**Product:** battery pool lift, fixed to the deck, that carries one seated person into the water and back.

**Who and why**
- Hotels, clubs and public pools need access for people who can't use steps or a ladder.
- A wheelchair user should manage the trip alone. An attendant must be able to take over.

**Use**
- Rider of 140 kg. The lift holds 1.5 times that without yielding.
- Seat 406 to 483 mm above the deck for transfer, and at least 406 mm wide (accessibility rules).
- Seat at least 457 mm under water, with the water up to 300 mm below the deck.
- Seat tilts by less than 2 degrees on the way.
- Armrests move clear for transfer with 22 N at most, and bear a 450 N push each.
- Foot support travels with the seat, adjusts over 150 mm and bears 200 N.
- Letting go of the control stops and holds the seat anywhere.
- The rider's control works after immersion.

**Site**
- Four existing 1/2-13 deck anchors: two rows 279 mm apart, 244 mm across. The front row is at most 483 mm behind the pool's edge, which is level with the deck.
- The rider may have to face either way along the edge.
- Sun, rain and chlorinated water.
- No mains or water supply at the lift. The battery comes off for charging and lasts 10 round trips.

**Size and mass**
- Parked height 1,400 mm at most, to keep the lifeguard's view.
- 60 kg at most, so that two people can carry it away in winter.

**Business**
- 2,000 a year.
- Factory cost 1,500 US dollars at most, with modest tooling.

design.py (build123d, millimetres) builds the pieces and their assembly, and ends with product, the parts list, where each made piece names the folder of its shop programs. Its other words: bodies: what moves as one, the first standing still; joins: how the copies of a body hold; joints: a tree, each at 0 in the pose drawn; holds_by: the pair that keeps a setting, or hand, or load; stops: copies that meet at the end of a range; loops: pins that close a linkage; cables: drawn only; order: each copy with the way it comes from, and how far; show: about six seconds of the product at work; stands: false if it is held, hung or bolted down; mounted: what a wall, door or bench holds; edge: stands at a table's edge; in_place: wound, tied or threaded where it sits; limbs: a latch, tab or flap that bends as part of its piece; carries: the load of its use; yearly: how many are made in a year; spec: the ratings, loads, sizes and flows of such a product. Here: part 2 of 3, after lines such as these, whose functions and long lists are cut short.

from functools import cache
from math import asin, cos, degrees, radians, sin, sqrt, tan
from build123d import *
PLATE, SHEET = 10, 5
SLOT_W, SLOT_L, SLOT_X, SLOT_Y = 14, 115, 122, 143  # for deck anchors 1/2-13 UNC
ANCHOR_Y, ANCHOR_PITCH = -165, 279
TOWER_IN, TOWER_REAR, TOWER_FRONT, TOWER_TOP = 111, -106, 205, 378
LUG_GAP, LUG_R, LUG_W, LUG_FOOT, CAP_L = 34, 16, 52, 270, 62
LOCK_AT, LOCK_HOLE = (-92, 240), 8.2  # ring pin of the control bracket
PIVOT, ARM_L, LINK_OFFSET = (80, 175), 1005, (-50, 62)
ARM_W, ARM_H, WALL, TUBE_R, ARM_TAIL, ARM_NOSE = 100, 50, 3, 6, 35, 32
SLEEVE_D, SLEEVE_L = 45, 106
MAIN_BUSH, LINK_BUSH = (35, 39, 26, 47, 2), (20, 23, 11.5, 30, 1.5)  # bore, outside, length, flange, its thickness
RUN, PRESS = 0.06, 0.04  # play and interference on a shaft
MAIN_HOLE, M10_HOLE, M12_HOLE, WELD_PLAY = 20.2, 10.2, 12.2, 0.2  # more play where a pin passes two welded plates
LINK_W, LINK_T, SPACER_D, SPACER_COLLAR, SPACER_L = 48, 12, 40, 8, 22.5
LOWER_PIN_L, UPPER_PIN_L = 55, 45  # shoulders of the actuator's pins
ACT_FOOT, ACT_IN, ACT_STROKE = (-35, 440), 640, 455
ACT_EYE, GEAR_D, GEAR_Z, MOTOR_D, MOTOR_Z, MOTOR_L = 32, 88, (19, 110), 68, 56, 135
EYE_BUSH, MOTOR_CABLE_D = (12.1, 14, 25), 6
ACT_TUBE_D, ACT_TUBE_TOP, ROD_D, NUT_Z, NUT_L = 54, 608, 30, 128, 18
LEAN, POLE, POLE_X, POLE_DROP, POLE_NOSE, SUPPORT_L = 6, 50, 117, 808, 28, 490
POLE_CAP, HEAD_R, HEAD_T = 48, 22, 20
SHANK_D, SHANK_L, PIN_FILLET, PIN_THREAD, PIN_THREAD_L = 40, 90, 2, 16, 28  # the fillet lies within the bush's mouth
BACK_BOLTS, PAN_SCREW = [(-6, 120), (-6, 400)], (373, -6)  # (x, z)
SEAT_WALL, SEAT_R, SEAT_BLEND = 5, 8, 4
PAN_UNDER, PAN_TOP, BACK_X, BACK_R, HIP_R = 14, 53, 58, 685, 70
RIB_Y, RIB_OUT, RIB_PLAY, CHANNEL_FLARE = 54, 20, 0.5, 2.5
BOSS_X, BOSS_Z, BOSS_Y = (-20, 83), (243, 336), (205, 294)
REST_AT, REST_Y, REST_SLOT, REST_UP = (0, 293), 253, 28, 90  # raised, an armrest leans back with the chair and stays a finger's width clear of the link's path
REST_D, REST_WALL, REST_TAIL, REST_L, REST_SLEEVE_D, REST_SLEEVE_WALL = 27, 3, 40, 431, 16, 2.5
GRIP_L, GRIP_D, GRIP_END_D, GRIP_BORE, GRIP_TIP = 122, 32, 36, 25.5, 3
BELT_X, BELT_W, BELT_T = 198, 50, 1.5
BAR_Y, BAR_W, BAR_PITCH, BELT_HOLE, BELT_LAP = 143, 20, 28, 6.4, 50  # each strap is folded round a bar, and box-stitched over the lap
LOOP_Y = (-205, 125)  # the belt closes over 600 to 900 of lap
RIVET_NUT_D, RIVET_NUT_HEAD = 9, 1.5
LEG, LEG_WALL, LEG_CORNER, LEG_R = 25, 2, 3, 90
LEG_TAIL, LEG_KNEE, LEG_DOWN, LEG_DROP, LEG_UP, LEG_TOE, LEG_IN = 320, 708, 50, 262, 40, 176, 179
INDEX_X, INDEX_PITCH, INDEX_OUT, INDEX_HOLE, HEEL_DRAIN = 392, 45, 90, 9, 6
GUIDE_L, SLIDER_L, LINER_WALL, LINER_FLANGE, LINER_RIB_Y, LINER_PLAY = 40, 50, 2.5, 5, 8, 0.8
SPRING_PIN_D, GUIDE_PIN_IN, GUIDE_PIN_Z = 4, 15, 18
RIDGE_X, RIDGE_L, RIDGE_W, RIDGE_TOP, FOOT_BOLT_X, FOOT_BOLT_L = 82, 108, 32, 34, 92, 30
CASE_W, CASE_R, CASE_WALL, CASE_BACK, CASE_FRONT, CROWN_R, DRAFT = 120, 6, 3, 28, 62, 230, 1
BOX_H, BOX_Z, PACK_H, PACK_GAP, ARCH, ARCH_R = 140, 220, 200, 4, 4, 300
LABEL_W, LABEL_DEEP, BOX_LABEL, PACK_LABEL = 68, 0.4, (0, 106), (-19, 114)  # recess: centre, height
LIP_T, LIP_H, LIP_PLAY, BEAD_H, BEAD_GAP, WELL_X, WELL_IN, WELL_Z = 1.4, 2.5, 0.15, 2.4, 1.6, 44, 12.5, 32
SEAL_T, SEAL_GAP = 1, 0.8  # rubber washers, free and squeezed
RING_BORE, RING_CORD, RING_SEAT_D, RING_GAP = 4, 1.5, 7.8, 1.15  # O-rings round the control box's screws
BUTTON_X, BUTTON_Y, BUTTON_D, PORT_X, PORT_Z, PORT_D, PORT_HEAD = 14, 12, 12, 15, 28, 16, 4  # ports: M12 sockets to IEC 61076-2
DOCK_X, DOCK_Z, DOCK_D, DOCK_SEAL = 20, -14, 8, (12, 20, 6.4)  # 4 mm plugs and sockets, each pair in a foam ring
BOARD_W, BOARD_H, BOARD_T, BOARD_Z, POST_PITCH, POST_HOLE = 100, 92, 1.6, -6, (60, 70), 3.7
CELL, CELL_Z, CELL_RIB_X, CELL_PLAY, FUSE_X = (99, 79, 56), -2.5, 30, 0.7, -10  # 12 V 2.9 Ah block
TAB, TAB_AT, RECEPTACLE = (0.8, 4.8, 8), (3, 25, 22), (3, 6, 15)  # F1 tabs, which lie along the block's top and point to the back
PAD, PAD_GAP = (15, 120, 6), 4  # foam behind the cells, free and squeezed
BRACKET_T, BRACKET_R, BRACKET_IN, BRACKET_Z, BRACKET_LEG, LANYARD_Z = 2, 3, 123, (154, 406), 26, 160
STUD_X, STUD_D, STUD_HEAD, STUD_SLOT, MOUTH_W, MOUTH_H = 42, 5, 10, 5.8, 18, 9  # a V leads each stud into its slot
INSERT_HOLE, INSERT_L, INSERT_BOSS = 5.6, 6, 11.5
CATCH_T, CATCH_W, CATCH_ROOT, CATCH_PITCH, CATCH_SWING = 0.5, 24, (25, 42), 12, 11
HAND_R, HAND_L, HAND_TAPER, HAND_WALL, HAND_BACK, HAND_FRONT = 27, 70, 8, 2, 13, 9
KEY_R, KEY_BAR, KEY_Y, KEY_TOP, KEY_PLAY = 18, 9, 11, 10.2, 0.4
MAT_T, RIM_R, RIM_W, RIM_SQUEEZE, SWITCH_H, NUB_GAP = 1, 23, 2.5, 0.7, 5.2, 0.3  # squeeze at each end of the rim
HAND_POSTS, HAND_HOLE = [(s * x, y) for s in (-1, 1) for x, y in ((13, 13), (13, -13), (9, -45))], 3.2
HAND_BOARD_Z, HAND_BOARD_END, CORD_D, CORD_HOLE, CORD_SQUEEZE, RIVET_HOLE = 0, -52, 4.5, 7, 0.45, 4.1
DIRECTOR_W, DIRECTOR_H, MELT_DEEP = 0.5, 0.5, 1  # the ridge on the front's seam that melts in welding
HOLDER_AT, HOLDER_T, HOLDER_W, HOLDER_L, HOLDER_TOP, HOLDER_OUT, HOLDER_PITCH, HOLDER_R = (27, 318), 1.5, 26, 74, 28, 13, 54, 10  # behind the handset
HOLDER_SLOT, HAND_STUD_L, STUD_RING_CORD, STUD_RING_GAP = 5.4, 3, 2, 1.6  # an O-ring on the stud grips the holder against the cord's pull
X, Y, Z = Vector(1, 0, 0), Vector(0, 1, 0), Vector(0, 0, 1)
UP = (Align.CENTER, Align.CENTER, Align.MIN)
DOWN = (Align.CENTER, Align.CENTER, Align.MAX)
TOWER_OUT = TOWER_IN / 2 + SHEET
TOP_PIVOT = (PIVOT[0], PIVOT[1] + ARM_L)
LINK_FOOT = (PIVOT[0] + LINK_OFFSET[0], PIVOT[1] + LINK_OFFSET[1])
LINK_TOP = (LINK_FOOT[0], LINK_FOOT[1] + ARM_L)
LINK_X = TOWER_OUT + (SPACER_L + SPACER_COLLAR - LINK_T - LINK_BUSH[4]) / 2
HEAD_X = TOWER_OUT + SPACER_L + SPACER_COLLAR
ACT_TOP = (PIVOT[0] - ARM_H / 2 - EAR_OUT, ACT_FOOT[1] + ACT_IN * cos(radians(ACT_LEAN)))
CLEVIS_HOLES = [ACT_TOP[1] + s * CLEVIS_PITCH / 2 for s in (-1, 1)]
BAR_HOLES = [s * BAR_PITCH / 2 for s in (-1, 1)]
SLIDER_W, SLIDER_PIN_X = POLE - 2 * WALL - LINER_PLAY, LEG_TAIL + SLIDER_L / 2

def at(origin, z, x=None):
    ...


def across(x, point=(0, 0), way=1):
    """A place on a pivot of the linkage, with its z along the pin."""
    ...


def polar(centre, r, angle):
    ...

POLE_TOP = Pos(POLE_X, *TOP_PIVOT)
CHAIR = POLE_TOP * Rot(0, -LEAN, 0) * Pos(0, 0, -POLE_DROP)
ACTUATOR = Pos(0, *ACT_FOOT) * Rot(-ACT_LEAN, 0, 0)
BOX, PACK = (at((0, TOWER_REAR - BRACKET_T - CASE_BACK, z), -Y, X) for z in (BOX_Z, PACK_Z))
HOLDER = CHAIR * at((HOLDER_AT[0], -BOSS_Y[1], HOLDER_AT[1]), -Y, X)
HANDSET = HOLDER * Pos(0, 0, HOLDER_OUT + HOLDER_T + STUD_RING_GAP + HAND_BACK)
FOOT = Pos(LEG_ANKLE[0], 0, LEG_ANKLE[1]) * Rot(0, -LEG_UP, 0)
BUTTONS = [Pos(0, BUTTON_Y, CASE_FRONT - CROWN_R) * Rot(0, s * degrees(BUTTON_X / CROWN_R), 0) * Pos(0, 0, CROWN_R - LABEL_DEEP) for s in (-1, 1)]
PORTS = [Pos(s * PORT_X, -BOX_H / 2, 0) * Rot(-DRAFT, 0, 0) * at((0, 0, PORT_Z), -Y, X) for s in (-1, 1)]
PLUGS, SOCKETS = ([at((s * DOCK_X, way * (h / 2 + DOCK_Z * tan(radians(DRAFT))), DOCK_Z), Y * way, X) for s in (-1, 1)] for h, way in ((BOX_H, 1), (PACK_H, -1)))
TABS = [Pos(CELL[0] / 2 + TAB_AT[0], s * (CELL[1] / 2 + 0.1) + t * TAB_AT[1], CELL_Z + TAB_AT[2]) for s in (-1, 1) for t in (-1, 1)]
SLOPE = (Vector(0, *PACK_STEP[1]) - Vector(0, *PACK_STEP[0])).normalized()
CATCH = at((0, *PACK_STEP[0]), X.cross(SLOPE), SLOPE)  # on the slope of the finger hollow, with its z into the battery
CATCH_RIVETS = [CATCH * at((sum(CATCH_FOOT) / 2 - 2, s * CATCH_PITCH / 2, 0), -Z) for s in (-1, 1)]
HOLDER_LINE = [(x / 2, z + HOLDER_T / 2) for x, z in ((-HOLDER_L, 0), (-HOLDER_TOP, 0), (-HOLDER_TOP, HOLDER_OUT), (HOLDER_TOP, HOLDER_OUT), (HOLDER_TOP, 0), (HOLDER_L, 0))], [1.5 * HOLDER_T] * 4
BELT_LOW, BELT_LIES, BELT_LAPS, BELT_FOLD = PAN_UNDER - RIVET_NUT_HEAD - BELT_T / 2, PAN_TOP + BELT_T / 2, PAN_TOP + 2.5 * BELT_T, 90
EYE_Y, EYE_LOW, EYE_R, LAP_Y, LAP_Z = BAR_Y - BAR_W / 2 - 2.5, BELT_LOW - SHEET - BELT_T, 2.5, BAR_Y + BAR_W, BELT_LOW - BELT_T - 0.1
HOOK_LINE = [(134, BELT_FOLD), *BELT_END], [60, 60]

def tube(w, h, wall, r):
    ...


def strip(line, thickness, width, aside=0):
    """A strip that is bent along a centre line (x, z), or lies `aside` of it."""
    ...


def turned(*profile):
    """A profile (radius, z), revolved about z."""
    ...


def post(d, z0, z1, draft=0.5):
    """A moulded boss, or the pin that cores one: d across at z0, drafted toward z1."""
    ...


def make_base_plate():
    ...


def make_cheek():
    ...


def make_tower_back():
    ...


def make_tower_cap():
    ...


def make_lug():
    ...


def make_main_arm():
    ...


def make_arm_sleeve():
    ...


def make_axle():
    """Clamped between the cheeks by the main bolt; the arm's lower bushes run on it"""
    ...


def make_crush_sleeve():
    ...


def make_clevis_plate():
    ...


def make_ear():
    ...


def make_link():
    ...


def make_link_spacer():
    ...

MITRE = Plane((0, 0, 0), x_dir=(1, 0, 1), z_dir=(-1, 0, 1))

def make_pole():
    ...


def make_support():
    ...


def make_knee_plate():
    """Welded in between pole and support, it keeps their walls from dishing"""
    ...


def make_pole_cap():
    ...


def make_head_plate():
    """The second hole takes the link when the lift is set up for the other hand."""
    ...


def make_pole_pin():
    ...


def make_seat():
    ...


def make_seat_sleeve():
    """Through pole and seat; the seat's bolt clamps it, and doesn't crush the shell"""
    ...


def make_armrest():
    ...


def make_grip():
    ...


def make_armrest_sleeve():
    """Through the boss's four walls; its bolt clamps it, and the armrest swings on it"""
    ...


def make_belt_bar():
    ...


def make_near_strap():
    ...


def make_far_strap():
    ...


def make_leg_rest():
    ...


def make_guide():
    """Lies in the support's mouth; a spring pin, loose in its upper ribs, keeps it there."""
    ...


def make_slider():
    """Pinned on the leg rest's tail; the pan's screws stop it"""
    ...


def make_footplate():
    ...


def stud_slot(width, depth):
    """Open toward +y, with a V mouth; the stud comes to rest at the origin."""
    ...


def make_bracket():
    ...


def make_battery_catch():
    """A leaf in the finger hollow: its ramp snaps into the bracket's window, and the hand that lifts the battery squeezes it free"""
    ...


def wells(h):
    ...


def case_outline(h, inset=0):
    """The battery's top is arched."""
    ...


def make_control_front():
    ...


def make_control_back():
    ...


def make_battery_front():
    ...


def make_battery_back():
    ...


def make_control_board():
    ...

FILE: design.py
# Handset
def make_holder():
    with BuildPart() as holder:
        add(strip(HOLDER_LINE, HOLDER_T, HOLDER_W))
        fillet([e for e in holder.edges().filter_by(Axis.Z) if abs(e.center().X) > HOLDER_L / 2 - 1], HOLDER_R)
        with GridLocations(HOLDER_PITCH, 0, 2, 1):
            Hole(RIVET_HOLE / 2)
        with BuildSketch(Plane.XY.offset(HOLDER_OUT)):
            add(stud_slot(HOLDER_SLOT, HOLDER_W / 2))
        extrude(amount=HOLDER_T, mode=Mode.SUBTRACT)
    return holder.part

def handset_outline(inset=0):
    x, y = polar((0, 0), HAND_R - inset, -HAND_TAPER)
    foot = x - (HAND_L - inset + y) * tan(radians(HAND_TAPER))
    with BuildSketch() as outline:
        with BuildLine():
            Polyline((-x, y), (-foot, inset - HAND_L), (foot, inset - HAND_L), (x, y))
            ThreePointArc((x, y), (0, HAND_R - inset), (-x, y))
        make_face()
        fillet(outline.vertices().group_by(Axis.Y)[0], 12 - inset)
    return outline.sketch


def handset_body(depth, inset=0):
    """Filled, from the seam to depth: the front lies toward +z."""
    with BuildPart() as body:
        extrude(handset_outline(inset), amount=abs(depth) - inset, dir=(0, 0, depth), taper=DRAFT)
        fillet(body.edges().group_by(Axis.Z)[-1 if depth > 0 else 0], 3 - inset)
    return body.part


def keys(play=0):
    with BuildSketch() as outline:
        Circle(KEY_R + play)
        Rectangle(3 * KEY_R, KEY_BAR - 2 * play, mode=Mode.SUBTRACT)
        fillet(outline.vertices(), 1.5 + play)
    return outline.sketch


CORD_ENTRY = at((0, -HAND_L, 0), -Y, X)
CORD_NOTCH = CORD_ENTRY * Cylinder(CORD_HOLE / 2, 4 * HAND_WALL + 2)  # half in each shell


def handset_front_shell():
    with BuildPart() as front:
        add(handset_body(HAND_FRONT))
        with BuildSketch():  # tongue
            add(handset_outline(HAND_WALL + LIP_PLAY))
            with Locations((0, -HAND_L)):
                Rectangle(CORD_HOLE, 8 * HAND_WALL, mode=Mode.SUBTRACT)
        extrude(amount=-1.5)
        with BuildSketch(Plane.XY.offset(-1.5)):
            add(handset_outline(HAND_R - RIM_R - 0.6))
            Circle(RIM_R + 2, mode=Mode.SUBTRACT)  # a wall round the keypad's rim
            Circle(RIM_R + 0.6)
        extrude(amount=HAND_FRONT - HAND_WALL + 1.5, taper=DRAFT, mode=Mode.SUBTRACT)
        with BuildSketch(Plane.XY.offset(-1.5)):  # room for the board
            add(handset_outline(HAND_R - RIM_R - 0.7))
        extrude(amount=HAND_BOARD_Z + 1.8, mode=Mode.SUBTRACT)
        extrude(keys(KEY_PLAY), amount=HAND_FRONT, dir=Z, mode=Mode.SUBTRACT)
        add(CORD_NOTCH, mode=Mode.SUBTRACT)
    return front.part


def seam_ring(inset, width, depth, taper=0):
    """A ridge under the front's seam, all round but for the cord."""
    with BuildPart() as ring:
        extrude(handset_outline(inset), amount=depth, dir=-Z, taper=taper)
        extrude(handset_outline(inset + width), amount=depth, dir=-Z, mode=Mode.SUBTRACT)
        with Locations((0, -HAND_L)):
            Box(CORD_HOLE, 4 * HAND_WALL, 4 * depth, mode=Mode.SUBTRACT)
    return ring.part


def handset_front_moulding():
    """Before welding, with its energy director."""
    return handset_front_shell() + seam_ring((HAND_WALL - DIRECTOR_W) / 2, DIRECTOR_W, DIRECTOR_H, 40)


def make_handset_front():
    """Welded to the back by ultrasound, since it goes under water: the director has melted into the play round the tongue."""
    return handset_front_shell() + seam_ring(HAND_WALL, LIP_PLAY + 0.1, MELT_DEEP)


HAND_CORE = Solid.make_cylinder(INSERT_HOLE / 2, INSERT_L + 1, Plane.XY.offset(-HAND_BACK))


def make_handset_back():
    with BuildPart() as back:
        add(handset_body(-HAND_BACK))
        add(handset_body(-HAND_BACK, HAND_WALL), mode=Mode.SUBTRACT)
        add(post(INSERT_BOSS, 1 - HAND_BACK, INSERT_L + 2.5 - HAND_BACK, DRAFT))
        with Locations(*HAND_POSTS):  # the board lies on the posts' shoulders
            add(post(4.8, 1 - HAND_BACK, HAND_BOARD_Z - BOARD_T, DRAFT))
            add(post(HAND_HOLE - 0.3, HAND_BOARD_Z - BOARD_T, HAND_BOARD_Z))
        add([HAND_CORE, CORD_NOTCH], mode=Mode.SUBTRACT)
    return back.part


def make_keypad():
    """Its rim stands on the board and is squeezed against the front, which it seals."""
    top = HAND_FRONT - HAND_WALL
    with BuildPart() as pad:
        with Locations((0, 0, top)):
            Cylinder(RIM_R, MAT_T, align=DOWN)
            Box(2 * RIM_R - RIM_W, 2, top - HAND_BOARD_Z, align=DOWN)  # keeps the keys apart
        with BuildSketch(Plane.XY.offset(top + RIM_SQUEEZE)):
            Circle(RIM_R)
            Circle(RIM_R - RIM_W, mode=Mode.SUBTRACT)
        extrude(amount=HAND_BOARD_Z - top - 2 * RIM_SQUEEZE)
        with BuildSketch(Plane.XY.offset(top)):
            add(keys())
        extrude(amount=KEY_TOP - top)
        fillet(pad.edges().group_by(Axis.Z)[-1], 0.6)
        with BuildSketch(Plane.XY.offset(KEY_TOP)), PolarLocations(KEY_Y, 2, 90):  # arrows to feel
            Polygon((-2, -5), (3, 0), (-2, 5), align=None)
        extrude(amount=0.5)
        with PolarLocations(KEY_Y, 2, 90):  # nubs over the switches
            add(post(4, top, HAND_BOARD_Z + SWITCH_H + NUB_GAP, 5))
    return pad.part


def make_handset_board():
    with BuildPart() as board:
        extrude(handset_outline(HAND_R - RIM_R - 0.5), amount=BOARD_T, dir=Z)
        split(bisect_by=Plane((0, HAND_BOARD_END, 0), z_dir=Y))
        with Locations(*HAND_POSTS):
            Hole(HAND_HOLE / 2)
    return board.part


# Bought parts
def make_actuator_housing():
    with BuildPart() as housing:
        with Locations((0, 0, GEAR_Z[0])):
            Cylinder(GEAR_D / 2, GEAR_Z[1] - GEAR_Z[0], align=UP)
        fillet(housing.edges().sort_by(Axis.Z)[-1], 10)
        with Locations(across(0, (0, MOTOR_Z), -1)):
            Cylinder(MOTOR_D / 2, MOTOR_L, align=UP)
            fillet(housing.edges().sort_by(Axis.X)[0], 12)
            add(turned((0, MOTOR_L), (8, MOTOR_L), (5, MOTOR_L + 25), (0, MOTOR_L + 25)))  # cable guard
        with Locations((0, 0, GEAR_Z[1])):
            Cylinder(ACT_TUBE_D / 2, ACT_TUBE_TOP - GEAR_Z[1], align=UP)
        with Locations((0, 0, ACT_TUBE_TOP)):
            Cylinder(ACT_TUBE_D / 2 + 1.5, 10, align=DOWN)
        Box(ACT_EYE, ACT_EYE, GEAR_Z[0], align=UP)
        with Locations(across(0)):
            Cylinder(ACT_EYE / 2, ACT_EYE)
            Hole(M12_HOLE / 2)
        with Locations((0, 0, NUT_Z)):
            Cylinder(ROD_D / 2 + 5.15, ACT_STROKE + NUT_L, align=UP, mode=Mode.SUBTRACT)
            Cylinder(ROD_D / 2 + 0.15, ACT_IN, align=UP, mode=Mode.SUBTRACT)
    return housing.part


def make_actuator_rod():
    with BuildPart() as rod:
        with Locations((0, 0, NUT_Z)):
            Cylinder(ROD_D / 2, ACT_IN + ROD_D / 2 - NUT_Z, align=UP)
            Cylinder(ROD_D / 2 + 5, NUT_L, align=UP)
        chamfer(rod.edges().sort_by(Axis.Z)[-1], 3)
        with Locations(across(0, (0, ACT_IN))):
            Hole(EYE_BUSH[1] / 2)
    return rod.part


def make_bush(bore, d, length, flange, t):
    """Sold oversize; drawn as pressed in, without its joint"""
    return turned((bore / 2, 0), (bore / 2 + t, t), (flange / 2, t), (flange / 2, 0), (d / 2, 0), (d / 2, t - length), (bore / 2, t - length))


def make_tube_plug(w, h, wall, r):
    """Tube plugs grip by ribs that bend over; drawn plain"""
    with BuildPart() as plug:
        with BuildSketch():
            RectangleRounded(w, h, r)
        extrude(amount=4)
        fillet(plug.edges().group_by(Axis.Z)[-1], 1.5)
        extrude(tube(w - 2 * (wall - PRESS), h - 2 * (wall - PRESS), 0.9 * (r - wall), r - wall + PRESS), amount=9, dir=-Z)
    return plug.part


def make_round_plug(d, wall):
    return turned((0, 2), (d / 2 - 1, 2), (d / 2, 0), (d / 2 - wall + PRESS, 0), (d / 2 - wall + PRESS, -8), (d / 2 - 2 * wall, -8), (d / 2 - 2 * wall, 0), (0, 0))


def hexagon(flats, height):
    with BuildPart() as part:
        Cylinder(0.58 * flats, height, align=UP)
        chamfer(part.edges().filter_by(GeomType.CIRCLE), 0.07 * flats)
        with BuildSketch():
            RegularPolygon(flats / 2, 6, major_radius=False)
        extrude(amount=height, mode=Mode.INTERSECT)
    return part.part


def make_hex_bolt(d, length, flats, head):
    return hexagon(flats, head) + Cylinder(d / 2, length, align=DOWN)


def make_locknut(d, flats, body, height):
    return hexagon(flats, body) + Cylinder(0.46 * flats, height, align=UP) - Cylinder(d / 2, 3 * height)


def make_washer(bore, d, t):
    return turned((bore / 2, 0), (d / 2, 0), (d / 2, t), (bore / 2, t))

def make_screw(d, length, head, height, point=0):
    """Button head with a hexagon socket; with a point, a pan-head tapping screw."""
    with BuildPart() as screw:
        Cylinder(head / 2, height, align=UP)
        fillet(screw.edges().sort_by(Axis.Z)[-1], (0.5 if point else 0.8) * height)
        add(turned((0, 0), (d / 2, 0), (d / 2, point - length - (0 if point else -0.5)), (0.1 * d if point else d / 2 - 0.5, -length), (0, -length)))
        with BuildSketch(Plane.XY.offset(height)):
            if point:
                Rectangle(d, d / 5)
                Rectangle(d / 5, d)
            else:
                RegularPolygon(0.31 * d, 6, major_radius=False)
        extrude(amount=-height / 2, mode=Mode.SUBTRACT)
    return screw.part


def make_shoulder_screw(d, length, thread_d, thread_l, head, height):
    """ISO 7379, from under its head."""
    with BuildPart() as screw:
        Cylinder(head / 2, height, align=UP)
        chamfer(screw.edges().sort_by(Axis.Z)[-1], 0.04 * head)
        Cylinder(d / 2, length, align=DOWN)
        Cylinder(thread_d / 2, length + thread_l, align=DOWN)
        with BuildSketch(Plane.XY.offset(height)):
            RegularPolygon(d / 4, 6, major_radius=False)
        extrude(amount=-0.6 * height, mode=Mode.SUBTRACT)
    return screw.part


def make_spring_pin(length):
    """ISO 8752: 4.4 across when free, drawn as driven in."""
    with BuildPart() as pin:
        Cylinder(SPRING_PIN_D / 2, length)
        chamfer(pin.edges().filter_by(GeomType.CIRCLE), 0.4)
        Hole(SPRING_PIN_D / 2 - 0.8)
        Box(SPRING_PIN_D, 0.5, length, align=(Align.MIN, Align.CENTER, Align.CENTER), mode=Mode.SUBTRACT)
    return pin.part


def make_blind_rivet(grip):
    """As set."""
    return turned((0, 1.7), (2.5, 1.4), (4.2, 0.6), (4.2, 0), (2, 0), (2, -grip), (2.9, -grip), (2.9, -grip - 2), (2, -grip - 5), (0, -grip - 5))


def make_stud(shoulder):
    """Its countersunk head draws the case against the sheet; its thread has a locking patch."""
    cone = shoulder + (STUD_HEAD - STUD_D) / 2
    return turned((0, -INSERT_L), (2, -INSERT_L), (2, 0), (STUD_D / 2, 0), (STUD_D / 2, shoulder), (STUD_HEAD / 2, cone), (STUD_HEAD / 2, cone + 0.5), (0, cone + 0.5))


def make_rivet_nut():
    """As set, with its bulge behind the seat's wall."""
    r, wall, bulge = (RIVET_NUT_D + PRESS) / 2, -SEAT_WALL, -SEAT_WALL - 1.5
    return turned((3.6, RIVET_NUT_HEAD), (6.5, RIVET_NUT_HEAD), (6.5, 0), (r, 0), (r, wall), (6, wall), (6, bulge), (r, bulge), (r, -16.5), (3, -16.5), (3, -10), (3.6, -10))


def make_belt_nut():
    """As set: its slotted body has folded into four legs behind the seat's wall."""
    with BuildPart() as nut:
        add(make_rivet_nut())
        with Locations((0, 0, -SEAT_WALL)), PolarLocations(8.5, 4, 45):
            Box(7, 6, 1.5, align=DOWN)
    return nut.part


def make_detent_pin(grip, ball_out):
    """The index pin's sprung ball is drawn pressed in"""
    with BuildPart() as pin:
        add(turned((0, 11.5), (4, 11.5), (4, 2.5), (6, 2.5), (6, 0), (4, 0), (4, -grip - 7.3), (2.8, -grip - 8.5), (0, -grip - 8.5)))
        with GridLocations(12, 0, 2, 1), Locations((0, 0, 2.5)):
            Box(8, 8, 9, align=UP, mode=Mode.SUBTRACT)
        with Locations(across(0, (0, 8.6))):
            Hole(1.4)
        with Locations((2.4 + ball_out, 0, -grip - 1.5)):
            Sphere(1.5)
    return pin.part


def make_pin_ring():
    return Torus(11.6, 0.9)


def make_cell():
    with BuildPart() as cell:
        Box(*CELL, align=UP)
        fillet(cell.edges().filter_by(Axis.X), 2)
        with Locations((CELL[0] / 2 + TAB_AT[0], 0, TAB_AT[2])), GridLocations(0, 2 * TAB_AT[1], 1, 2):
            Box(*TAB, align=DOWN)
            with Locations((TAB[0] / 2, 0)):
                Box(TAB_AT[0] + TAB[0], TAB[1], TAB[0], align=(Align.MAX, Align.CENTER, Align.MIN))
    return cell.part


def make_receptacle():
    return Box(*RECEPTACLE, align=DOWN) - Box(TAB[0] - PRESS, TAB[1], TAB[2], align=DOWN)


def make_dock_plug():
    return turned((0, 14), (1.4, 14), (2, 12.5), (2, 1), (5.5, 1), (5.5, 0), (DOCK_D / 2, 0), (DOCK_D / 2, -9), (1, -9), (1, -14), (0, -14))


def make_dock_socket():
    return turned((2.8, -14), (2.8, 1.5), (2.2, 1.5), (2.8, 2.5), (5.5, 2.5), (5.5, 0), (DOCK_D / 2, 0), (DOCK_D / 2, -14))


def make_dock_contact():
    """Set back in its socket, so that the battery can't be shorted on a bench."""
    return turned((0, -12), (2.03, -12), (2.03, 1.5), (2.8, 1.5), (2.8, -14), (1, -14), (1, -19), (0, -19))


def make_push_button():
    with BuildPart() as button:
        add(turned((0, 1.8), (4.5, 1.8), (4.5, 1.5), (6.2, 1.5), (7, 0.7), (7, 0), (6, 0), (6, -12), (5, -12), (5, -18), (0, -18)))
        with Locations((0, 0, -18)), GridLocations(3, 0, 3, 1):  # make, common, break
            Box(0.5, 2.2, 5, align=DOWN)
    return button.part


def make_port():
    """An M12 socket for front mounting."""
    body = turned((0, 0), (PORT_D / 2, 0), (PORT_D / 2, -11), (6, -11), (6, -15), (0, -15))
    return hexagon(20, PORT_HEAD) + body - Pos(0, 0, PORT_HEAD) * Cylinder(6, 9, align=DOWN)


def make_lead_plug(cable_d):
    """From the socket's mouth: coupling screw, body and boot; drawn without its pins"""
    return turned((0, -9), (5, -9), (5, -7), (6, -7), (6, 0.5), (7.3, 0.5), (7.3, 10), (6.5, 10), (6.5, 22), (cable_d / 2 + 1, 35), (0, 35))


def make_panel_nut(d, flats, height):
    return hexagon(flats, height) - Cylinder(d / 2, 3 * height)


def make_case_seal():
    """Foamed into the control front's rebate; the battery's case is left unsealed, to vent."""
    with BuildPart() as bead:
        with BuildSketch():
            add(case_outline(BOX_H, CASE_WALL - LIP_T - 0.05))
            add(case_outline(BOX_H, CASE_WALL + 0.2), mode=Mode.SUBTRACT)
        extrude(amount=-BEAD_H)
    return bead.part


def make_cord_guard():
    """The two shells squeeze its waist as they are welded; the collar behind the wall takes a pull on the cord."""
    bore, waist, inside = CORD_D / 2, CORD_HOLE / 2 + CORD_SQUEEZE, RIM_R - HAND_R + 0.4
    return turned((bore, 25), (3.2, 25), (6, 0), (waist, 0), (waist, inside), (5.5, inside), (5.5, inside - 2.5), (bore, inside - 2.5))


SIDES = (-1, 1)
BELT = CHAIR * Pos(BELT_X, 0, 0) * Rot(0, 0, 90)
RESTS = [CHAIR * Pos(REST_AT[0], s * REST_Y, REST_AT[1]) for s in SIDES]
LOCK_PIN = at((BRACKET_IN / 2 + BRACKET_T, *LOCK_AT), X, Y)
INDEX_PIN = CHAIR * at((INDEX_X, RIB_Y, 0), Y, X)
LEADS = [BOX * p * Pos(0, 0, SEAL_GAP + PORT_HEAD) for p in PORTS]

if __name__ == "__main__":
    cheek, lug, ear, clevis, arm_sleeve, spacer = make_cheek(), make_lug(), make_ear(), make_clevis_plate(), make_arm_sleeve(), make_link_spacer()
    main_bush, link_bush, armrest, grip = make_bush(*MAIN_BUSH), make_bush(*LINK_BUSH), make_armrest(), make_grip()
    anchor, anchor_washer = make_hex_bolt(12.7, PLATE + 3, 19, 8), make_washer(13.5, 32, 2)  # the bolt is 38 long; drawn only down to the deck
    toothed_washer = make_washer(13.2, 22.9, 1)  # drawn flat, without its teeth
    washer20, washer10, washer6, link_washer, large_washer = (make_washer(*w) for w in ((21, 37, 3), (10.5, 20, 2), (6.4, 12, 1.6), (10.5, 30, 2.5), (6.4, 18, 1.6)))
    nut10, nut6, crush_sleeve, seat_sleeve = make_locknut(10, 16, 8.4, 11.4), make_locknut(6, 10, 5.2, 7), make_crush_sleeve(), make_seat_sleeve()
    clevis_bolt, seat_bolt, case_screw, board_screw = make_screw(10, 90, 17.5, 5.5), make_hex_bolt(6, 120, 10, 4), make_screw(4.2, 16, 8, 3.5, 3.4), make_screw(3.5, 9.5, 6.6, 2.9, 2.8)
    belt_screw, pan_screw = (make_screw(6, length, 10.5, 3.3) for length in (30, 40))  # each with a thread-locking patch
    rest_bolt, rest_sleeve, belt_bar, belt_nut, receptacle = make_screw(10, 110, 17.5, 5.5), make_armrest_sleeve(), make_belt_bar(), make_belt_nut(), make_receptacle()
    stud, insert, rivet_nut, ring, cell = make_stud(BRACKET_T), make_washer(4, INSERT_HOLE + PRESS, -INSERT_L), make_rivet_nut(), make_pin_ring(), make_cell()
    plug, socket, contact, button, port = make_dock_plug(), make_dock_socket(), make_dock_contact(), make_push_button(), make_port()
    dock_nut, button_nut, port_nut = make_panel_nut(DOCK_D, 10, 2.5), make_panel_nut(BUTTON_D, 14, 3), make_panel_nut(PORT_D, 19, 3)
    panel_seal, port_seal, plug_seal = (make_washer(*d, -SEAL_T) for d in ((BUTTON_D, 15), (PORT_D, 20), (DOCK_D, 11)))
    well_ring, dock_seal, pad = Torus((RING_BORE + RING_CORD) / 2, RING_CORD / 2), make_washer(*DOCK_SEAL), Box(*PAD, align=DOWN)
    rivet, catch_rivet = make_blind_rivet(HOLDER_T + SEAT_WALL), make_blind_rivet(CATCH_T + CASE_WALL * SLOPE.Y)
    anchors = [Pos(s * SLOT_X, ANCHOR_Y + k * ANCHOR_PITCH, PLATE) for k in (0, 1) for s in SIDES]
    clevis_y, link_out, flip, sealed = ARM_H / 2 + PLATE, TOWER_OUT + SPACER_L, Rot(180, 0, 0), Pos(0, 0, SEAL_GAP)
    lower_pin, upper_pin = across(-LOWER_PIN_L / 2, ACT_FOOT, -1), across(UPPER_PIN_L / 2, ACT_TOP)
    clevis_ends = [at((0, PIVOT[0] + clevis_y, z), Y) for z in CLEVIS_HOLES]
    pin_ends = [lower_pin * Pos(0, 0, -LOWER_PIN_L) * flip, upper_pin * Pos(0, 0, -UPPER_PIN_L) * flip]
    back_fixings, pan_fixings = ([CHAIR * at((x, s * RIB_Y, z), s * Y, X) for s in SIDES for x, z in places] for places in (BACK_BOLTS, [PAN_SCREW]))
    rest_ins, rest_outs = ([CHAIR * at((REST_AT[0], s * y, REST_AT[1]), way * s * Y, X) for s in SIDES] for y, way in zip(BOSS_Y, SIDES))
    belt_ends = [CHAIR * Pos(BELT_X + x, s * BAR_Y, PAN_UNDER) * flip for s in SIDES for x in BAR_HOLES]
    under_belt = RIVET_NUT_HEAD + 2 * BELT_T + SHEET
    foot_bolt_end = CHAIR * FOOT * Pos(FOOT_BOLT_X, 0, -LEG / 2) * flip
    studs = [PACK * Pos(s * STUD_X, 0, -CASE_BACK) * flip for s in SIDES] + [HANDSET * Pos(0, 0, -HAND_BACK) * flip]
    posts = GridLocations(*POST_PITCH, 2, 2).locations
    assembly = Compound(children=[
        Pos() * make_base_plate(),  # Base plate-1
        *[across(x) * cheek for x in (-TOWER_OUT, TOWER_IN / 2)],  # Cheek
        at((0, TOWER_REAR + SHEET, 0), -Y, X) * make_tower_back(),  # Tower back-1
        Pos(0, TOWER_REAR + SHEET, TOWER_TOP - PLATE) * make_tower_cap(),  # Tower cap-1
        *[across(x) * lug for x in (-LUG_GAP / 2 - PLATE, LUG_GAP / 2)],  # Lug
        *[p * toothed_washer for p in anchors],  # Toothed washer
        *[p * Pos(0, 0, 1) * anchor_washer for p in anchors],  # Anchor washer
        *[p * Pos(0, 0, 3) * anchor for p in anchors],  # Anchor bolt
        Pos(0, *PIVOT) * make_main_arm(),  # Main arm-1
        *[across(-SLEEVE_L / 2, p) * arm_sleeve for p in (PIVOT, TOP_PIVOT)],  # Arm sleeve
        *[across(s * SLEEVE_L / 2, p, s) * main_bush for p in (PIVOT, TOP_PIVOT) for s in SIDES],  # Main bush
        Pos(0, TOP_PIVOT[0], TOP_PIVOT[1] + ARM_NOSE) * make_tube_plug(ARM_W, ARM_H, WALL, TUBE_R),  # Arm plug-1
        *[at((0, PIVOT[0] + ARM_H / 2, z), -Y) * crush_sleeve for z in CLEVIS_HOLES],  # Crush sleeve
        *[at((0, PIVOT[0] + s * ARM_H / 2, ACT_TOP[1]), s * Y, X) * clevis for s in SIDES],  # Clevis plate
        *[across(x, ACT_TOP) * ear for x in (-LUG_GAP / 2 - SHEET, LUG_GAP / 2)],  # Ear
        *[at((0, PIVOT[0] - clevis_y, z), -Y) * clevis_bolt for z in CLEVIS_HOLES],  # Clevis bolt
        *[p * washer10 for p in clevis_ends + pin_ends],  # Washer M10
        *[p * Pos(0, 0, 2) * nut10 for p in clevis_ends + pin_ends],  # Locknut M10
        across(-TOWER_IN / 2, PIVOT) * make_axle(),  # Axle-1
        *[across(s * TOWER_OUT, PIVOT, s) * washer20 for s in SIDES],  # Washer M20
        across(TOWER_OUT + 3, PIVOT) * make_hex_bolt(20, 160, 30, 12.5),  # Main bolt-1
        across(-TOWER_OUT - 3, PIVOT, -1) * make_locknut(20, 30, 18, 24),  # Locknut M20-1
        across(LINK_X, (LINK_FOOT[0], LINK_FOOT[1] + ARM_L / 2)) * make_link(),  # Levelling link-1
        *[across(LINK_X + LINK_T, p) * link_bush for p in (LINK_FOOT, LINK_TOP)],  # Link bush
        *[p * spacer for p in (across(TOWER_OUT, LINK_FOOT), across(HEAD_X, LINK_TOP, -1))],  # Link spacer
        *[p * link_washer for p in (across(link_out, LINK_FOOT), across(HEAD_X - SPACER_L, LINK_TOP, -1))],  # Link washer
        across(link_out + 2.5, LINK_FOOT) * make_screw(10, 45, 17.5, 5.5),  # Lower link bolt-1
        across(HEAD_X + HEAD_T, LINK_TOP) * make_screw(10, 60, 17.5, 5.5),  # Upper link bolt-1
        *[p * nut10 for p in (across(TOWER_IN / 2, LINK_FOOT, -1), across(HEAD_X - SPACER_L - 2.5, LINK_TOP, -1))],  # Locknut M10
        ACTUATOR * make_actuator_housing(),  # Actuator housing-1
        ACTUATOR * make_actuator_rod(),  # Actuator rod-1
        across(-EYE_BUSH[2] / 2, ACT_TOP) * make_washer(*EYE_BUSH),  # Eye bush-1
        lower_pin * make_shoulder_screw(12, LOWER_PIN_L, 10, 16, 18, 8),  # Lower actuator pin-1
        upper_pin * make_shoulder_screw(12, UPPER_PIN_L, 10, 16, 18, 8),  # Upper actuator pin-1
        CHAIR * make_pole(),  # Pole-1
        CHAIR * MITRE.location * Pos(SHEET / 2, 0, -SHEET / 2) * make_knee_plate(),  # Knee plate-1
        CHAIR * make_support(),  # Support-1
        POLE_TOP * Pos(-POLE_NOSE * tan(radians(LEAN)), 0, POLE_NOSE) * make_pole_cap(),  # Pole cap-1
        across(HEAD_X, TOP_PIVOT) * make_head_plate(),  # Head plate-1
        across(TOWER_IN / 2 + SHANK_L, TOP_PIVOT, -1) * make_pole_pin(),  # Pole pin-1
        across(-TOWER_IN / 2, TOP_PIVOT, -1) * make_washer(17.5, 56, 5),  # Thrust washer-1
        across(-TOWER_IN / 2 - 5, TOP_PIVOT, -1) * make_locknut(16, 24, 14.8, 19.6),  # Locknut M16-1
        CHAIR * make_seat(),  # Seat-1
        *[p * flip * seat_sleeve for p in back_fixings[:2]],  # Seat sleeve
        *[p * large_washer for p in back_fixings],  # Seat washer
        *[p * Pos(0, 0, 1.6) * seat_bolt for p in back_fixings[:2]],  # Seat bolt
        *[p * Pos(0, 0, 1.6) * nut6 for p in back_fixings[2:] + [foot_bolt_end]],  # Locknut M6
        *[p * Pos(0, 0, RIVET_NUT_HEAD) * pan_screw for p in pan_fixings],  # Pan screw
        *[p * armrest for p in RESTS],  # Armrest
        *[p * across(REST_L + GRIP_TIP) * grip for p in RESTS],  # Grip
        *[p * across(-REST_TAIL, way=-1) * make_round_plug(REST_D, REST_WALL) for p in RESTS],  # Armrest plug
        *[p * flip * rest_sleeve for p in rest_outs],  # Armrest sleeve
        *[p * washer10 for p in rest_outs + rest_ins],  # Armrest washer
        *[p * Pos(0, 0, 2) * rest_bolt for p in rest_outs],  # Armrest bolt
        *[p * Pos(0, 0, 2) * nut10 for p in rest_ins],  # Locknut M10
        *[p * rivet_nut for p in pan_fixings],  # Rivet nut
        *[p * belt_nut for p in belt_ends],  # Belt nut
        BELT * make_near_strap(),  # Near strap-1
        BELT * make_far_strap(),  # Far strap-1
        BELT * Pos(sum(LOOP_Y) / 2, 0, BELT_LIES + BELT_T) * Box(LOOP_Y[1] - LOOP_Y[0], BELT_W, BELT_T),  # Loop tape-1
        BELT * strip(HOOK_LINE, BELT_T, BELT_W, -BELT_T),  # Hook tape-1

        *[BELT * Pos(s * BAR_Y, 0, EYE_LOW + BELT_T / 2) * belt_bar for s in SIDES],  # Belt bar

        *[p * Pos(0, 0, under_belt) * large_washer for p in belt_ends],  # Belt washer
        *[p * Pos(0, 0, under_belt + 1.6) * belt_screw for p in belt_ends],  # Belt screw
        CHAIR * make_leg_rest(),  # Leg rest-1
        CHAIR * at((SUPPORT_L, 0, 0), -X, Z) * make_guide(),  # Guide-1
        CHAIR * at((LEG_TAIL, 0, 0), X, Z) * make_slider(),  # Slider-1
        CHAIR * at((SUPPORT_L - GUIDE_PIN_IN, 0, GUIDE_PIN_Z), Y, X) * make_spring_pin(POLE),  # Guide pin-1
        CHAIR * Pos(SLIDER_PIN_X, 0, 0) * make_spring_pin(LEG + 2 * LINER_WALL),  # Slider pin-1
        INDEX_PIN * make_detent_pin(80, 0),  # Index pin-1
        INDEX_PIN * Pos(0, 11.6, 8.6) * ring,  # Index pin ring-1
        CHAIR * FOOT * make_footplate(),  # Footplate-1
        CHAIR * FOOT * at((LEG_TOE, 0, 0), X, Y) * make_tube_plug(LEG, LEG, LEG_WALL, LEG_CORNER),  # Leg plug-1
        foot_bolt_end * flip * Pos(0, 0, FOOT_BOLT_L) * make_shoulder_screw(8, FOOT_BOLT_L, 6, 11, 13, 5.5),  # Foot bolt-1
        foot_bolt_end * washer6,  # Washer M6-1
        at((0, TOWER_REAR, 0), -Y, X) * make_bracket(),  # Control bracket-1
        LOCK_PIN * make_detent_pin(BRACKET_IN + 2 * BRACKET_T + 0.5, 0.7),  # Lock pin-1
        LOCK_PIN * Pos(0, -11.6, 8.6) * ring,  # Lock pin ring-1
        BOX * make_control_back(),  # Control back-1
        BOX * make_control_front(),  # Control front-1
        BOX * Pos(0, 0, LIP_H + (BEAD_GAP + BEAD_H) / 2) * make_case_seal(),  # Case seal-1
        *[BOX * p * Pos(0, 0, WELL_Z - RING_GAP / 2) * well_ring for p in wells(BOX_H).locations],  # Screw seal
        *[BOX * p * sealed * panel_seal for p in BUTTONS],  # Panel seal
        *[BOX * p * sealed * port_seal for p in PORTS],  # Port seal
        *[BOX * p * sealed * plug_seal for p in PLUGS],  # Plug seal
        BOX * Pos(0, 0, BOARD_Z) * make_control_board(),  # Control board-1
        *[BOX * p * Pos(0, 0, BOARD_Z + BOARD_T) * board_screw for p in posts],  # Board screw
        *[BOX * p * Pos(0, 0, -CASE_BACK - BRACKET_T) * flip * board_screw for p in posts],  # Bracket screw
        *[BOX * p * sealed * button for p in BUTTONS],  # Emergency button
        *[BOX * p * Pos(0, 0, LABEL_DEEP - CASE_WALL - 0.1) * flip * button_nut for p in BUTTONS],  # Button nut
        BOX * PORTS[0] * sealed * port,  # Handset socket-1
        BOX * PORTS[1] * sealed * port,  # Motor socket-1
        *[BOX * p * Pos(0, 0, -CASE_WALL) * flip * port_nut for p in PORTS],  # Port nut
        LEADS[0] * make_lead_plug(CORD_D),  # Handset plug-1
        LEADS[1] * make_lead_plug(MOTOR_CABLE_D),  # Motor plug-1
        *[BOX * p * Pos(0, 0, -1) * dock_seal for p in PLUGS],  # Dock seal
        *[BOX * p * sealed * plug for p in PLUGS],  # Dock plug
        PACK * make_battery_back(),  # Battery back-1
        PACK * make_battery_front(),  # Battery front-1
        *[PACK * Pos(0, s * (CELL[1] / 2 + 0.1), CELL_Z) * cell for s in SIDES],  # Battery block
        *[PACK * p * Pos(0, 0, -1.5) * receptacle for p in TABS],  # Receptacle
        *[PACK * Pos(s * CELL_RIB_X, 0, CELL_Z) * pad for s in SIDES],  # Battery pad
        PACK * Pos(FUSE_X, -CELL[1] / 2, CELL_Z) * Box(8, 24, 2, align=DOWN),  # Battery fuse-1
        PACK * CATCH * make_battery_catch(),  # Battery catch-1
        *[PACK * p * Pos(0, 0, CATCH_T) * catch_rivet for p in CATCH_RIVETS],  # Catch rivet
        *[PACK * p * Pos(0, 0, 0.1) * socket for p in SOCKETS],  # Dock socket
        *[PACK * p * Pos(0, 0, 0.1) * contact for p in SOCKETS],  # Dock contact
        *[case * p * Pos(0, 0, -CASE_WALL - 0.1) * flip * dock_nut for case, places in ((BOX, PLUGS), (PACK, SOCKETS)) for p in places],  # Dock nut
        *[case * p * Pos(0, 0, WELL_Z - CASE_WALL) * flip * case_screw for case, h in ((BOX, BOX_H), (PACK, PACK_H)) for p in wells(h).locations],  # Case screw
        *[p * insert for p in studs],  # Insert
        *[p * stud for p in studs[:2]],  # Stud
        studs[2] * make_stud(HAND_STUD_L),  # Handset stud-1
        studs[2] * Pos(0, 0, STUD_RING_GAP / 2) * Torus((STUD_D + STUD_RING_CORD) / 2, STUD_RING_CORD / 2),  # Stud ring-1
        HOLDER * make_holder(),  # Holder-1
        *[HOLDER * Pos(s * HOLDER_PITCH / 2, 0, HOLDER_T) * rivet for s in SIDES],  # Holder rivet
        HANDSET * make_handset_back(),  # Handset back-1
        HANDSET * make_handset_front(),  # Handset front-1
        HANDSET * make_keypad(),  # Keypad-1
        HANDSET * Pos(0, 0, HAND_BOARD_Z - BOARD_T) * make_handset_board(),  # Handset board-1
        HANDSET * CORD_ENTRY * make_cord_guard(),  # Cord guard-1
    ])


def cable(d, finish, *legs):
    """Each leg is a body, a place and points in that place."""
    stops = [(body, (place * Pos(p)).position) for body, place, points in legs for p in points]
    way = [(stops[min(k + 1, len(stops) - 1)][1] - stops[max(k - 1, 0)][1]).normalized() for k in range(len(stops))]
    return {"d": d, "finish": finish, "through": [[body, list(p), list(w)] for (body, p), w in zip(stops, way)]}


def coil(*points, r=8, pitch=7.5):
    line = Spline(*points)
    steps = 3 * round(line.length / pitch)
    return [line @ (k / steps) + ((line % (k / steps)).cross(Y).normalized() * r).rotate(Axis((0, 0, 0), line % (k / steps)), 120 * k) for k in range(steps + 1)]


def copies(name, *numbers):
    return [f"{name}-{n}" for n in numbers]


def put(names, way, travel):
    return {"put": [names] if isinstance(names, str) else names, "from": list(way), "travel": travel}


def group(name, first, *steps):
    return {"group": name, "steps": [{"put": [first]}, *steps]}


def made(material, finish, *names):
    return {n: {"folder": n.lower().replace(" ", "_"), "material": material, "finish": finish} for n in names}


def bought(what, finish="stainless steel", material="stainless steel 316", **more):
    return {"bought": what, "finish": finish, "material": material, **more}


def thread(male, d, pitch, z0, z1):
    return [{"male": male, "d": d, "pitch": pitch, "from": [0, 0, z0], "to": [0, 0, z1]}]


def hinge(name, on, moves, point, **more):
    return {"name": name, "type": "hinge", "on": on, "moves": moves, "at": [0, *point], "axis": [-1, 0, 0], **more}


def slide(name, on, moves, place, way, travel, **more):
    return {"name": name, "type": "slide", "on": on, "moves": moves, "at": list(place.position), "axis": list(way), "range": [0, travel], **more}


AHEAD, RISE, SOLE, TOE = Plane(CHAIR).x_dir, Plane(CHAIR).z_dir, Plane(CHAIR * FOOT).z_dir, Plane(CHAIR * FOOT).x_dir
WHITE, CREAM, BLUE = "#f2f0ec paint", "#e2cda9 plastic", "#0a5cbf plastic"
ACTUATOR_NAME = f"electric linear actuator 24 V, 10000 N, 7.5 A, holds 15000 N at rest, stroke {ACT_STROKE}, IP66, with brake and end switches"
BUTTON_NAME, SOCKET_NAME = "panel push button 12 mm, momentary changeover, flush, 2 A, IP65", "insulated 4 mm panel socket, M8x0.75, 24 A"
LEAD_KINDS = ("Handset", "A-coded, 3 poles, 4 A"), ("Motor", "T-coded, 12 A")
ON_BOARD = BOARD_Z + BOARD_T
PACK_POLES = [(p * Pos(0, 0, -1.5 - RECEPTACLE[2])).position for p in TABS]
RIDER = 1560  # newtons; with the lift's own weight the actuator pulls 8900 at the end of its stroke

product = {
    "name": "Pool lift",
    "yearly": 2000,
    "pieces": {
        **made("stainless steel 304", WHITE, "Base plate", "Cheek", "Tower back", "Tower cap", "Lug", "Main arm", "Arm sleeve", "Clevis plate", "Ear", "Levelling link",
               "Pole", "Knee plate", "Support", "Pole cap", "Head plate", "Armrest", "Leg rest", "Control bracket", "Holder"),
        **made("stainless steel 316", "stainless steel", "Axle", "Link spacer", "Crush sleeve", "Seat sleeve", "Armrest sleeve"),
        **made("stainless steel 1.4462", WHITE, "Pole pin"),
        **made("stainless steel 304", "stainless steel", "Belt bar"),
        **made("stainless spring steel 301", "stainless steel", "Battery catch"),
        **made("HDPE", BLUE, "Seat"),
        **made("ASA", BLUE, "Footplate"),
        **made("ASA", CREAM, "Control front", "Control back", "Battery front", "Battery back", "Handset front", "Handset back"),
        **made("acetal (POM)", "light grey plastic", "Guide", "Slider"),
        **made("TPE", "black rubber", "Grip"),
        **made("silicone", "#cdb48c rubber", "Keypad"),
        **made("fabric", "black fabric", "Near strap", "Far strap"),
        **made("FR4", "green", "Control board", "Handset board"),
        "Actuator housing": bought(ACTUATOR_NAME, "#e6e2dc plastic", "aluminium", grams=4000),
        "Actuator rod": bought(ACTUATOR_NAME, grams=1600),
        **{name: bought(f"self-lubricating bush, PTFE on a bronze back, {size}", "bronze", "phosphor bronze") for name, size in (
            ("Eye bush", "12 x 14 x 25"), ("Main bush", "flanged, 35 x 39 x 26"), ("Link bush", "flanged, 20 x 23 x 11.5"))},
        "Arm plug": bought("tube end plug for tube 100 x 50 x 3", "black plastic", "polyethylene"),
        "Leg plug": bought("tube end plug for tube 25 x 25 x 2", "black plastic", "polyethylene"),
        "Armrest plug": bought("tube end plug for round tube 27 x 3", "black plastic", "polyethylene"),
        "Anchor bolt": bought("deck anchor bolt 1/2-13 UNC"),
        "Anchor washer": bought("flat washer 1/2 inch, 32 x 2"),
        "Toothed washer": bought("external-tooth lock washer 1/2 inch, 22.9 x 1"),
        "Main bolt": bought("hexagon bolt with plain shank M20 x 160, A4-80", threads=thread(True, 20, 2.5, -108, -160)),
        **{name: bought(f"shoulder screw 12 x {n}, M10, ISO 7379", material="stainless steel 17-4 PH", threads=thread(True, 10, 1.5, -n - 2, -n - 16))
           for name, n in (("Lower actuator pin", LOWER_PIN_L), ("Upper actuator pin", UPPER_PIN_L))},
        "Foot bolt": bought("shoulder screw 8 x 30, M6, ISO 7379, A4", threads=thread(True, 6, 1, -FOOT_BOLT_L - 1.6, -FOOT_BOLT_L - 11)),
        **{f"Locknut M{d}": bought(f"ISO10511 M{d}") for d in (6, 10, 16, 20)},
        **{f"Washer M{d}": bought(f"ISO7089 M{d}") for d in (6, 10, 20)},
        **{name: bought(size) for name, size in (
            ("Clevis bolt", "ISO7380 M10x90"), ("Lower link bolt", "ISO7380 M10x45"), ("Upper link bolt", "ISO7380 M10x60"), ("Seat bolt", "ISO4017 M6x120"),
            ("Pan screw", "ISO7380 M6x40"), ("Belt screw", "ISO7380 M6x30"), ("Armrest bolt", "ISO7380 M10x110"), ("Armrest washer", "ISO7089 M10"),
            ("Case screw", "TAPPING 4.2x16"), ("Board screw", "TAPPING 3.5x9.5"), ("Bracket screw", "TAPPING 3.5x9.5"),
            ("Thrust washer", "large washer DIN 440 M16, 56 x 5"), ("Link washer", "large washer M10, 30 x 2.5"),
            ("Belt washer", "large washer M6, 18 x 1.6"), ("Seat washer", "large washer M6, 18 x 1.6"),
            ("Guide pin", "slotted spring pin ISO 8752 4 x 50, stainless"), ("Slider pin", "slotted spring pin ISO 8752 4 x 30, stainless"),
            ("Index pin", "detent pin 8 x 80 with ring"), ("Index pin ring", "detent pin 8 x 80 with ring"),
            ("Lock pin", "detent pin 8 x 128 with ring"), ("Lock pin ring", "detent pin 8 x 128 with ring"))},
        **{name: bought(kind, threads=thread(False, 6, 1, -10, -16.5), set=True) for name, kind in (
            ("Rivet nut", "knurled blind rivet nut M6, flat head, grip 4 to 6.5"), ("Belt nut", "slotted-body blind rivet nut for plastics M6, flat head, grip 0.5 to 7.1"))},
        "Holder rivet": bought("multi-grip blind rivet 4 x 13, dome, stainless, grip 4 to 9", set=True),
        "Catch rivet": bought("blind rivet 4 x 8, dome, stainless, grip 2.5 to 4.5", set=True),
        "Insert": bought("heat-set insert M4 x 6, 6.3 over its knurl, for a 5.6 hole", "brass", "brass", threads=thread(False, 4, 0.7, 0, -INSERT_L)),
        **{name: bought(f"countersunk shoulder screw 5 x {n}, M4", threads=thread(True, 4, 0.7, 0, -INSERT_L)) for name, n in (("Stud", BRACKET_T), ("Handset stud", HAND_STUD_L))},
        "Hook tape": bought("hook tape 50 wide", "black fabric", "fabric"),
        "Loop tape": bought("loop tape 50 wide", "black fabric", "fabric"),
        "Battery block": bought("sealed lead-acid battery 12 V 2.9 Ah", "dark grey plastic", "ABS", grams=1100),
        "Receptacle": bought("push-on receptacle 4.8 x 0.8, 20 A", "nickel", "brass"),
        "Battery fuse": bought("resettable strap fuse 30 V 10 A", "nickel", "nickel"),
        "Battery pad": bought("self-adhesive foam strip 15 x 6", "black foam", "foam"),
        "Dock plug": bought("4 mm panel plug with sprung contact, M8x0.75, 24 A", "nickel", "brass", threads=thread(True, DOCK_D, 0.75, 0, -9)),
        "Dock socket": bought(SOCKET_NAME, "black plastic", "PA6", threads=thread(True, DOCK_D, 0.75, 0, -14)),
        "Dock contact": bought(SOCKET_NAME, "nickel", "brass"),
        "Dock nut": bought("panel nut M8x0.75", "nickel", "brass", threads=thread(False, DOCK_D, 0.75, 0, 2.5)),
        "Dock seal": bought("self-adhesive EPDM foam washer 12 x 20 x 6.4", "black foam", "foam"),
        "Case seal": bought("foamed-in-place closed-cell polyurethane gasket", "black foam", "foam"),
        **{name: bought(size, "black rubber", "rubber EPDM") for name, size in (
            ("Screw seal", "ORING 4x1.5"), ("Stud ring", "ORING 5x2"),
            ("Panel seal", "flat rubber sealing washer 12 x 15 x 1"), ("Port seal", "flat rubber sealing washer 16 x 20 x 1"), ("Plug seal", "flat rubber sealing washer 8 x 11 x 1"))},
        "Emergency button": bought(BUTTON_NAME, "black plastic", "PA6", threads=thread(True, 12, 0.75, 0, -12)),
        "Button nut": bought("panel nut M12x0.75", "nickel", "brass", threads=thread(False, 12, 0.75, 0, 3)),
        **{f"{name} socket": bought(f"M12 panel socket, M16x1.5, {kind}, IP67, with leads", CREAM, "PA6",
                                    threads=thread(True, PORT_D, 1.5, 0, -11) + thread(False, 12, 1, PORT_HEAD, PORT_HEAD - 9)) for name, kind in LEAD_KINDS},
        **{f"{name} plug": bought(f"M12 plug, {kind}, IP67, moulded on its cable", CREAM, "PA6", threads=thread(True, 12, 1, 0, -7)) for name, kind in LEAD_KINDS},
        "Port nut": bought("panel nut M16x1.5", "nickel", "brass", threads=thread(False, PORT_D, 1.5, 0, 3)),
        "Cord guard": bought("sealing strain relief, moulded on the coiled cord", "#cdb48c rubber", "TPU"),
    },
    "bodies": {
        "base": ["Base plate-1"],
        "arm": ["Main arm-1", "Arm plug-1", *copies("Main bush", 1, 2, 3, 4), *(c for n in ("Arm sleeve", "Crush sleeve", "Clevis plate", "Ear", "Clevis bolt") for c in copies(n, 1, 2)),
                "Upper actuator pin-1", *copies("Washer M10", 1, 2, 4), *copies("Locknut M10", 1, 2, 4)],
        "link": ["Levelling link-1", *copies("Link bush", 1, 2)],
        "actuator": ["Actuator housing-1"],
        "rod": ["Actuator rod-1", "Eye bush-1"],
        "chair": [*(f"{n}-1" for n in ("Pole", "Knee plate", "Support", "Pole cap", "Head plate", "Pole pin", "Thrust washer", "Locknut M16", "Seat",
                                       "Near strap", "Far strap", "Hook tape", "Loop tape", "Guide", "Guide pin", "Holder", "Upper link bolt")),
                  *(c for n in ("Seat sleeve", "Seat bolt", "Locknut M6", "Pan screw", "Armrest sleeve", "Armrest bolt", "Belt bar", "Rivet nut", "Holder rivet") for c in copies(n, 1, 2)),
                  *(c for n in ("Seat washer", "Armrest washer", "Belt nut", "Belt washer", "Belt screw") for c in copies(n, 1, 2, 3, 4)),
                  "Link spacer-2", "Link washer-2", *copies("Locknut M10", 6, 7, 8)],
        "near armrest": ["Armrest-1", "Grip-1", "Armrest plug-1"],
        "far armrest": ["Armrest-2", "Grip-2", "Armrest plug-2"],
        "leg rest": [*(f"{n}-1" for n in ("Leg rest", "Slider", "Slider pin", "Footplate", "Leg plug", "Foot bolt", "Washer M6")), "Locknut M6-3"],
        "index pin": ["Index pin-1", "Index pin ring-1"],
        "battery": ["Battery back-1", "Battery front-1", "Battery fuse-1", "Battery catch-1", *copies("Case screw", 5, 6, 7, 8), *copies("Dock nut", 3, 4), *copies("Receptacle", 1, 2, 3, 4),
                    *(c for n in ("Battery block", "Battery pad", "Dock socket", "Dock contact", "Insert", "Stud", "Catch rivet") for c in copies(n, 1, 2))],
        "handset": ["Handset back-1", "Handset front-1", "Keypad-1", "Handset board-1", "Cord guard-1", "Insert-3", "Handset stud-1", "Stud ring-1"],
    },

    "joins": [
        *([a, b, "weld"] for a, others in (  # TIG, in jigs
            ("Base plate-1", ["Cheek-1", "Cheek-2", "Tower back-1"]), ("Tower back-1", ["Cheek-1", "Cheek-2", "Lug-1", "Lug-2", "Tower cap-1"]),
            ("Tower cap-1", ["Cheek-1", "Cheek-2", "Lug-1", "Lug-2"]), ("Main arm-1", ["Arm sleeve-1", "Arm sleeve-2"]), ("Clevis plate-1", ["Ear-1", "Ear-2"]),
            ("Pole-1", ["Knee plate-1", "Pole pin-1", "Pole cap-1"]), ("Knee plate-1", ["Support-1"]), ("Pole cap-1", ["Head plate-1"])) for b in others),
        *([f"Main bush-{k}", f"Arm sleeve-{(k + 1) // 2}", "press"] for k in (1, 2, 3, 4)),
        *([f"{a}-{k}", b, "press"] for k in (1, 2) for a, b in (("Link bush", "Levelling link-1"), ("Grip", f"Armrest-{k}"), ("Armrest plug", f"Armrest-{k}"))),
        *([a, b, "press"] for a, b in (("Arm plug-1", "Main arm-1"), ("Leg plug-1", "Leg rest-1"), ("Eye bush-1", "Actuator rod-1"),
                                       ("Guide pin-1", "Support-1"), ("Slider pin-1", "Leg rest-1"))),
        *([f"Insert-{k}", b, "press"] for k, b in ((1, "Battery back-1"), (2, "Battery back-1"), (3, "Handset back-1"))),  # drawn as melted in, without the knurl
        *([a, "Seat-1", "crimp"] for a in copies("Rivet nut", 1, 2) + copies("Belt nut", 1, 2, 3, 4) + copies("Holder rivet", 1, 2)),
        *([a, "Battery back-1", "crimp"] for a in copies("Catch rivet", 1, 2)),
        *([f"Receptacle-{k}", f"Battery block-{(k + 1) // 2}", "press"] for k in (1, 2, 3, 4)),
        ["Hook tape-1", "Near strap-1", "sew"], ["Loop tape-1", "Far strap-1", "sew"],
        ["Handset front-1", "Handset back-1", "weld"], *([a, "Control back-1", "glue"] for a in copies("Dock seal", 1, 2)),
        ["Lock pin-1", "Control bracket-1", "snap"],  # by its sprung ball; it pulls out to free the bracket
        *([f"Battery pad-{j}", f"Battery block-{k}", "glue"] for j in (1, 2) for k in (1, 2)), ["Case seal-1", "Control front-1", "glue"],
        ["Battery fuse-1", "Battery block-1", "glue"],  # taped on
    ],
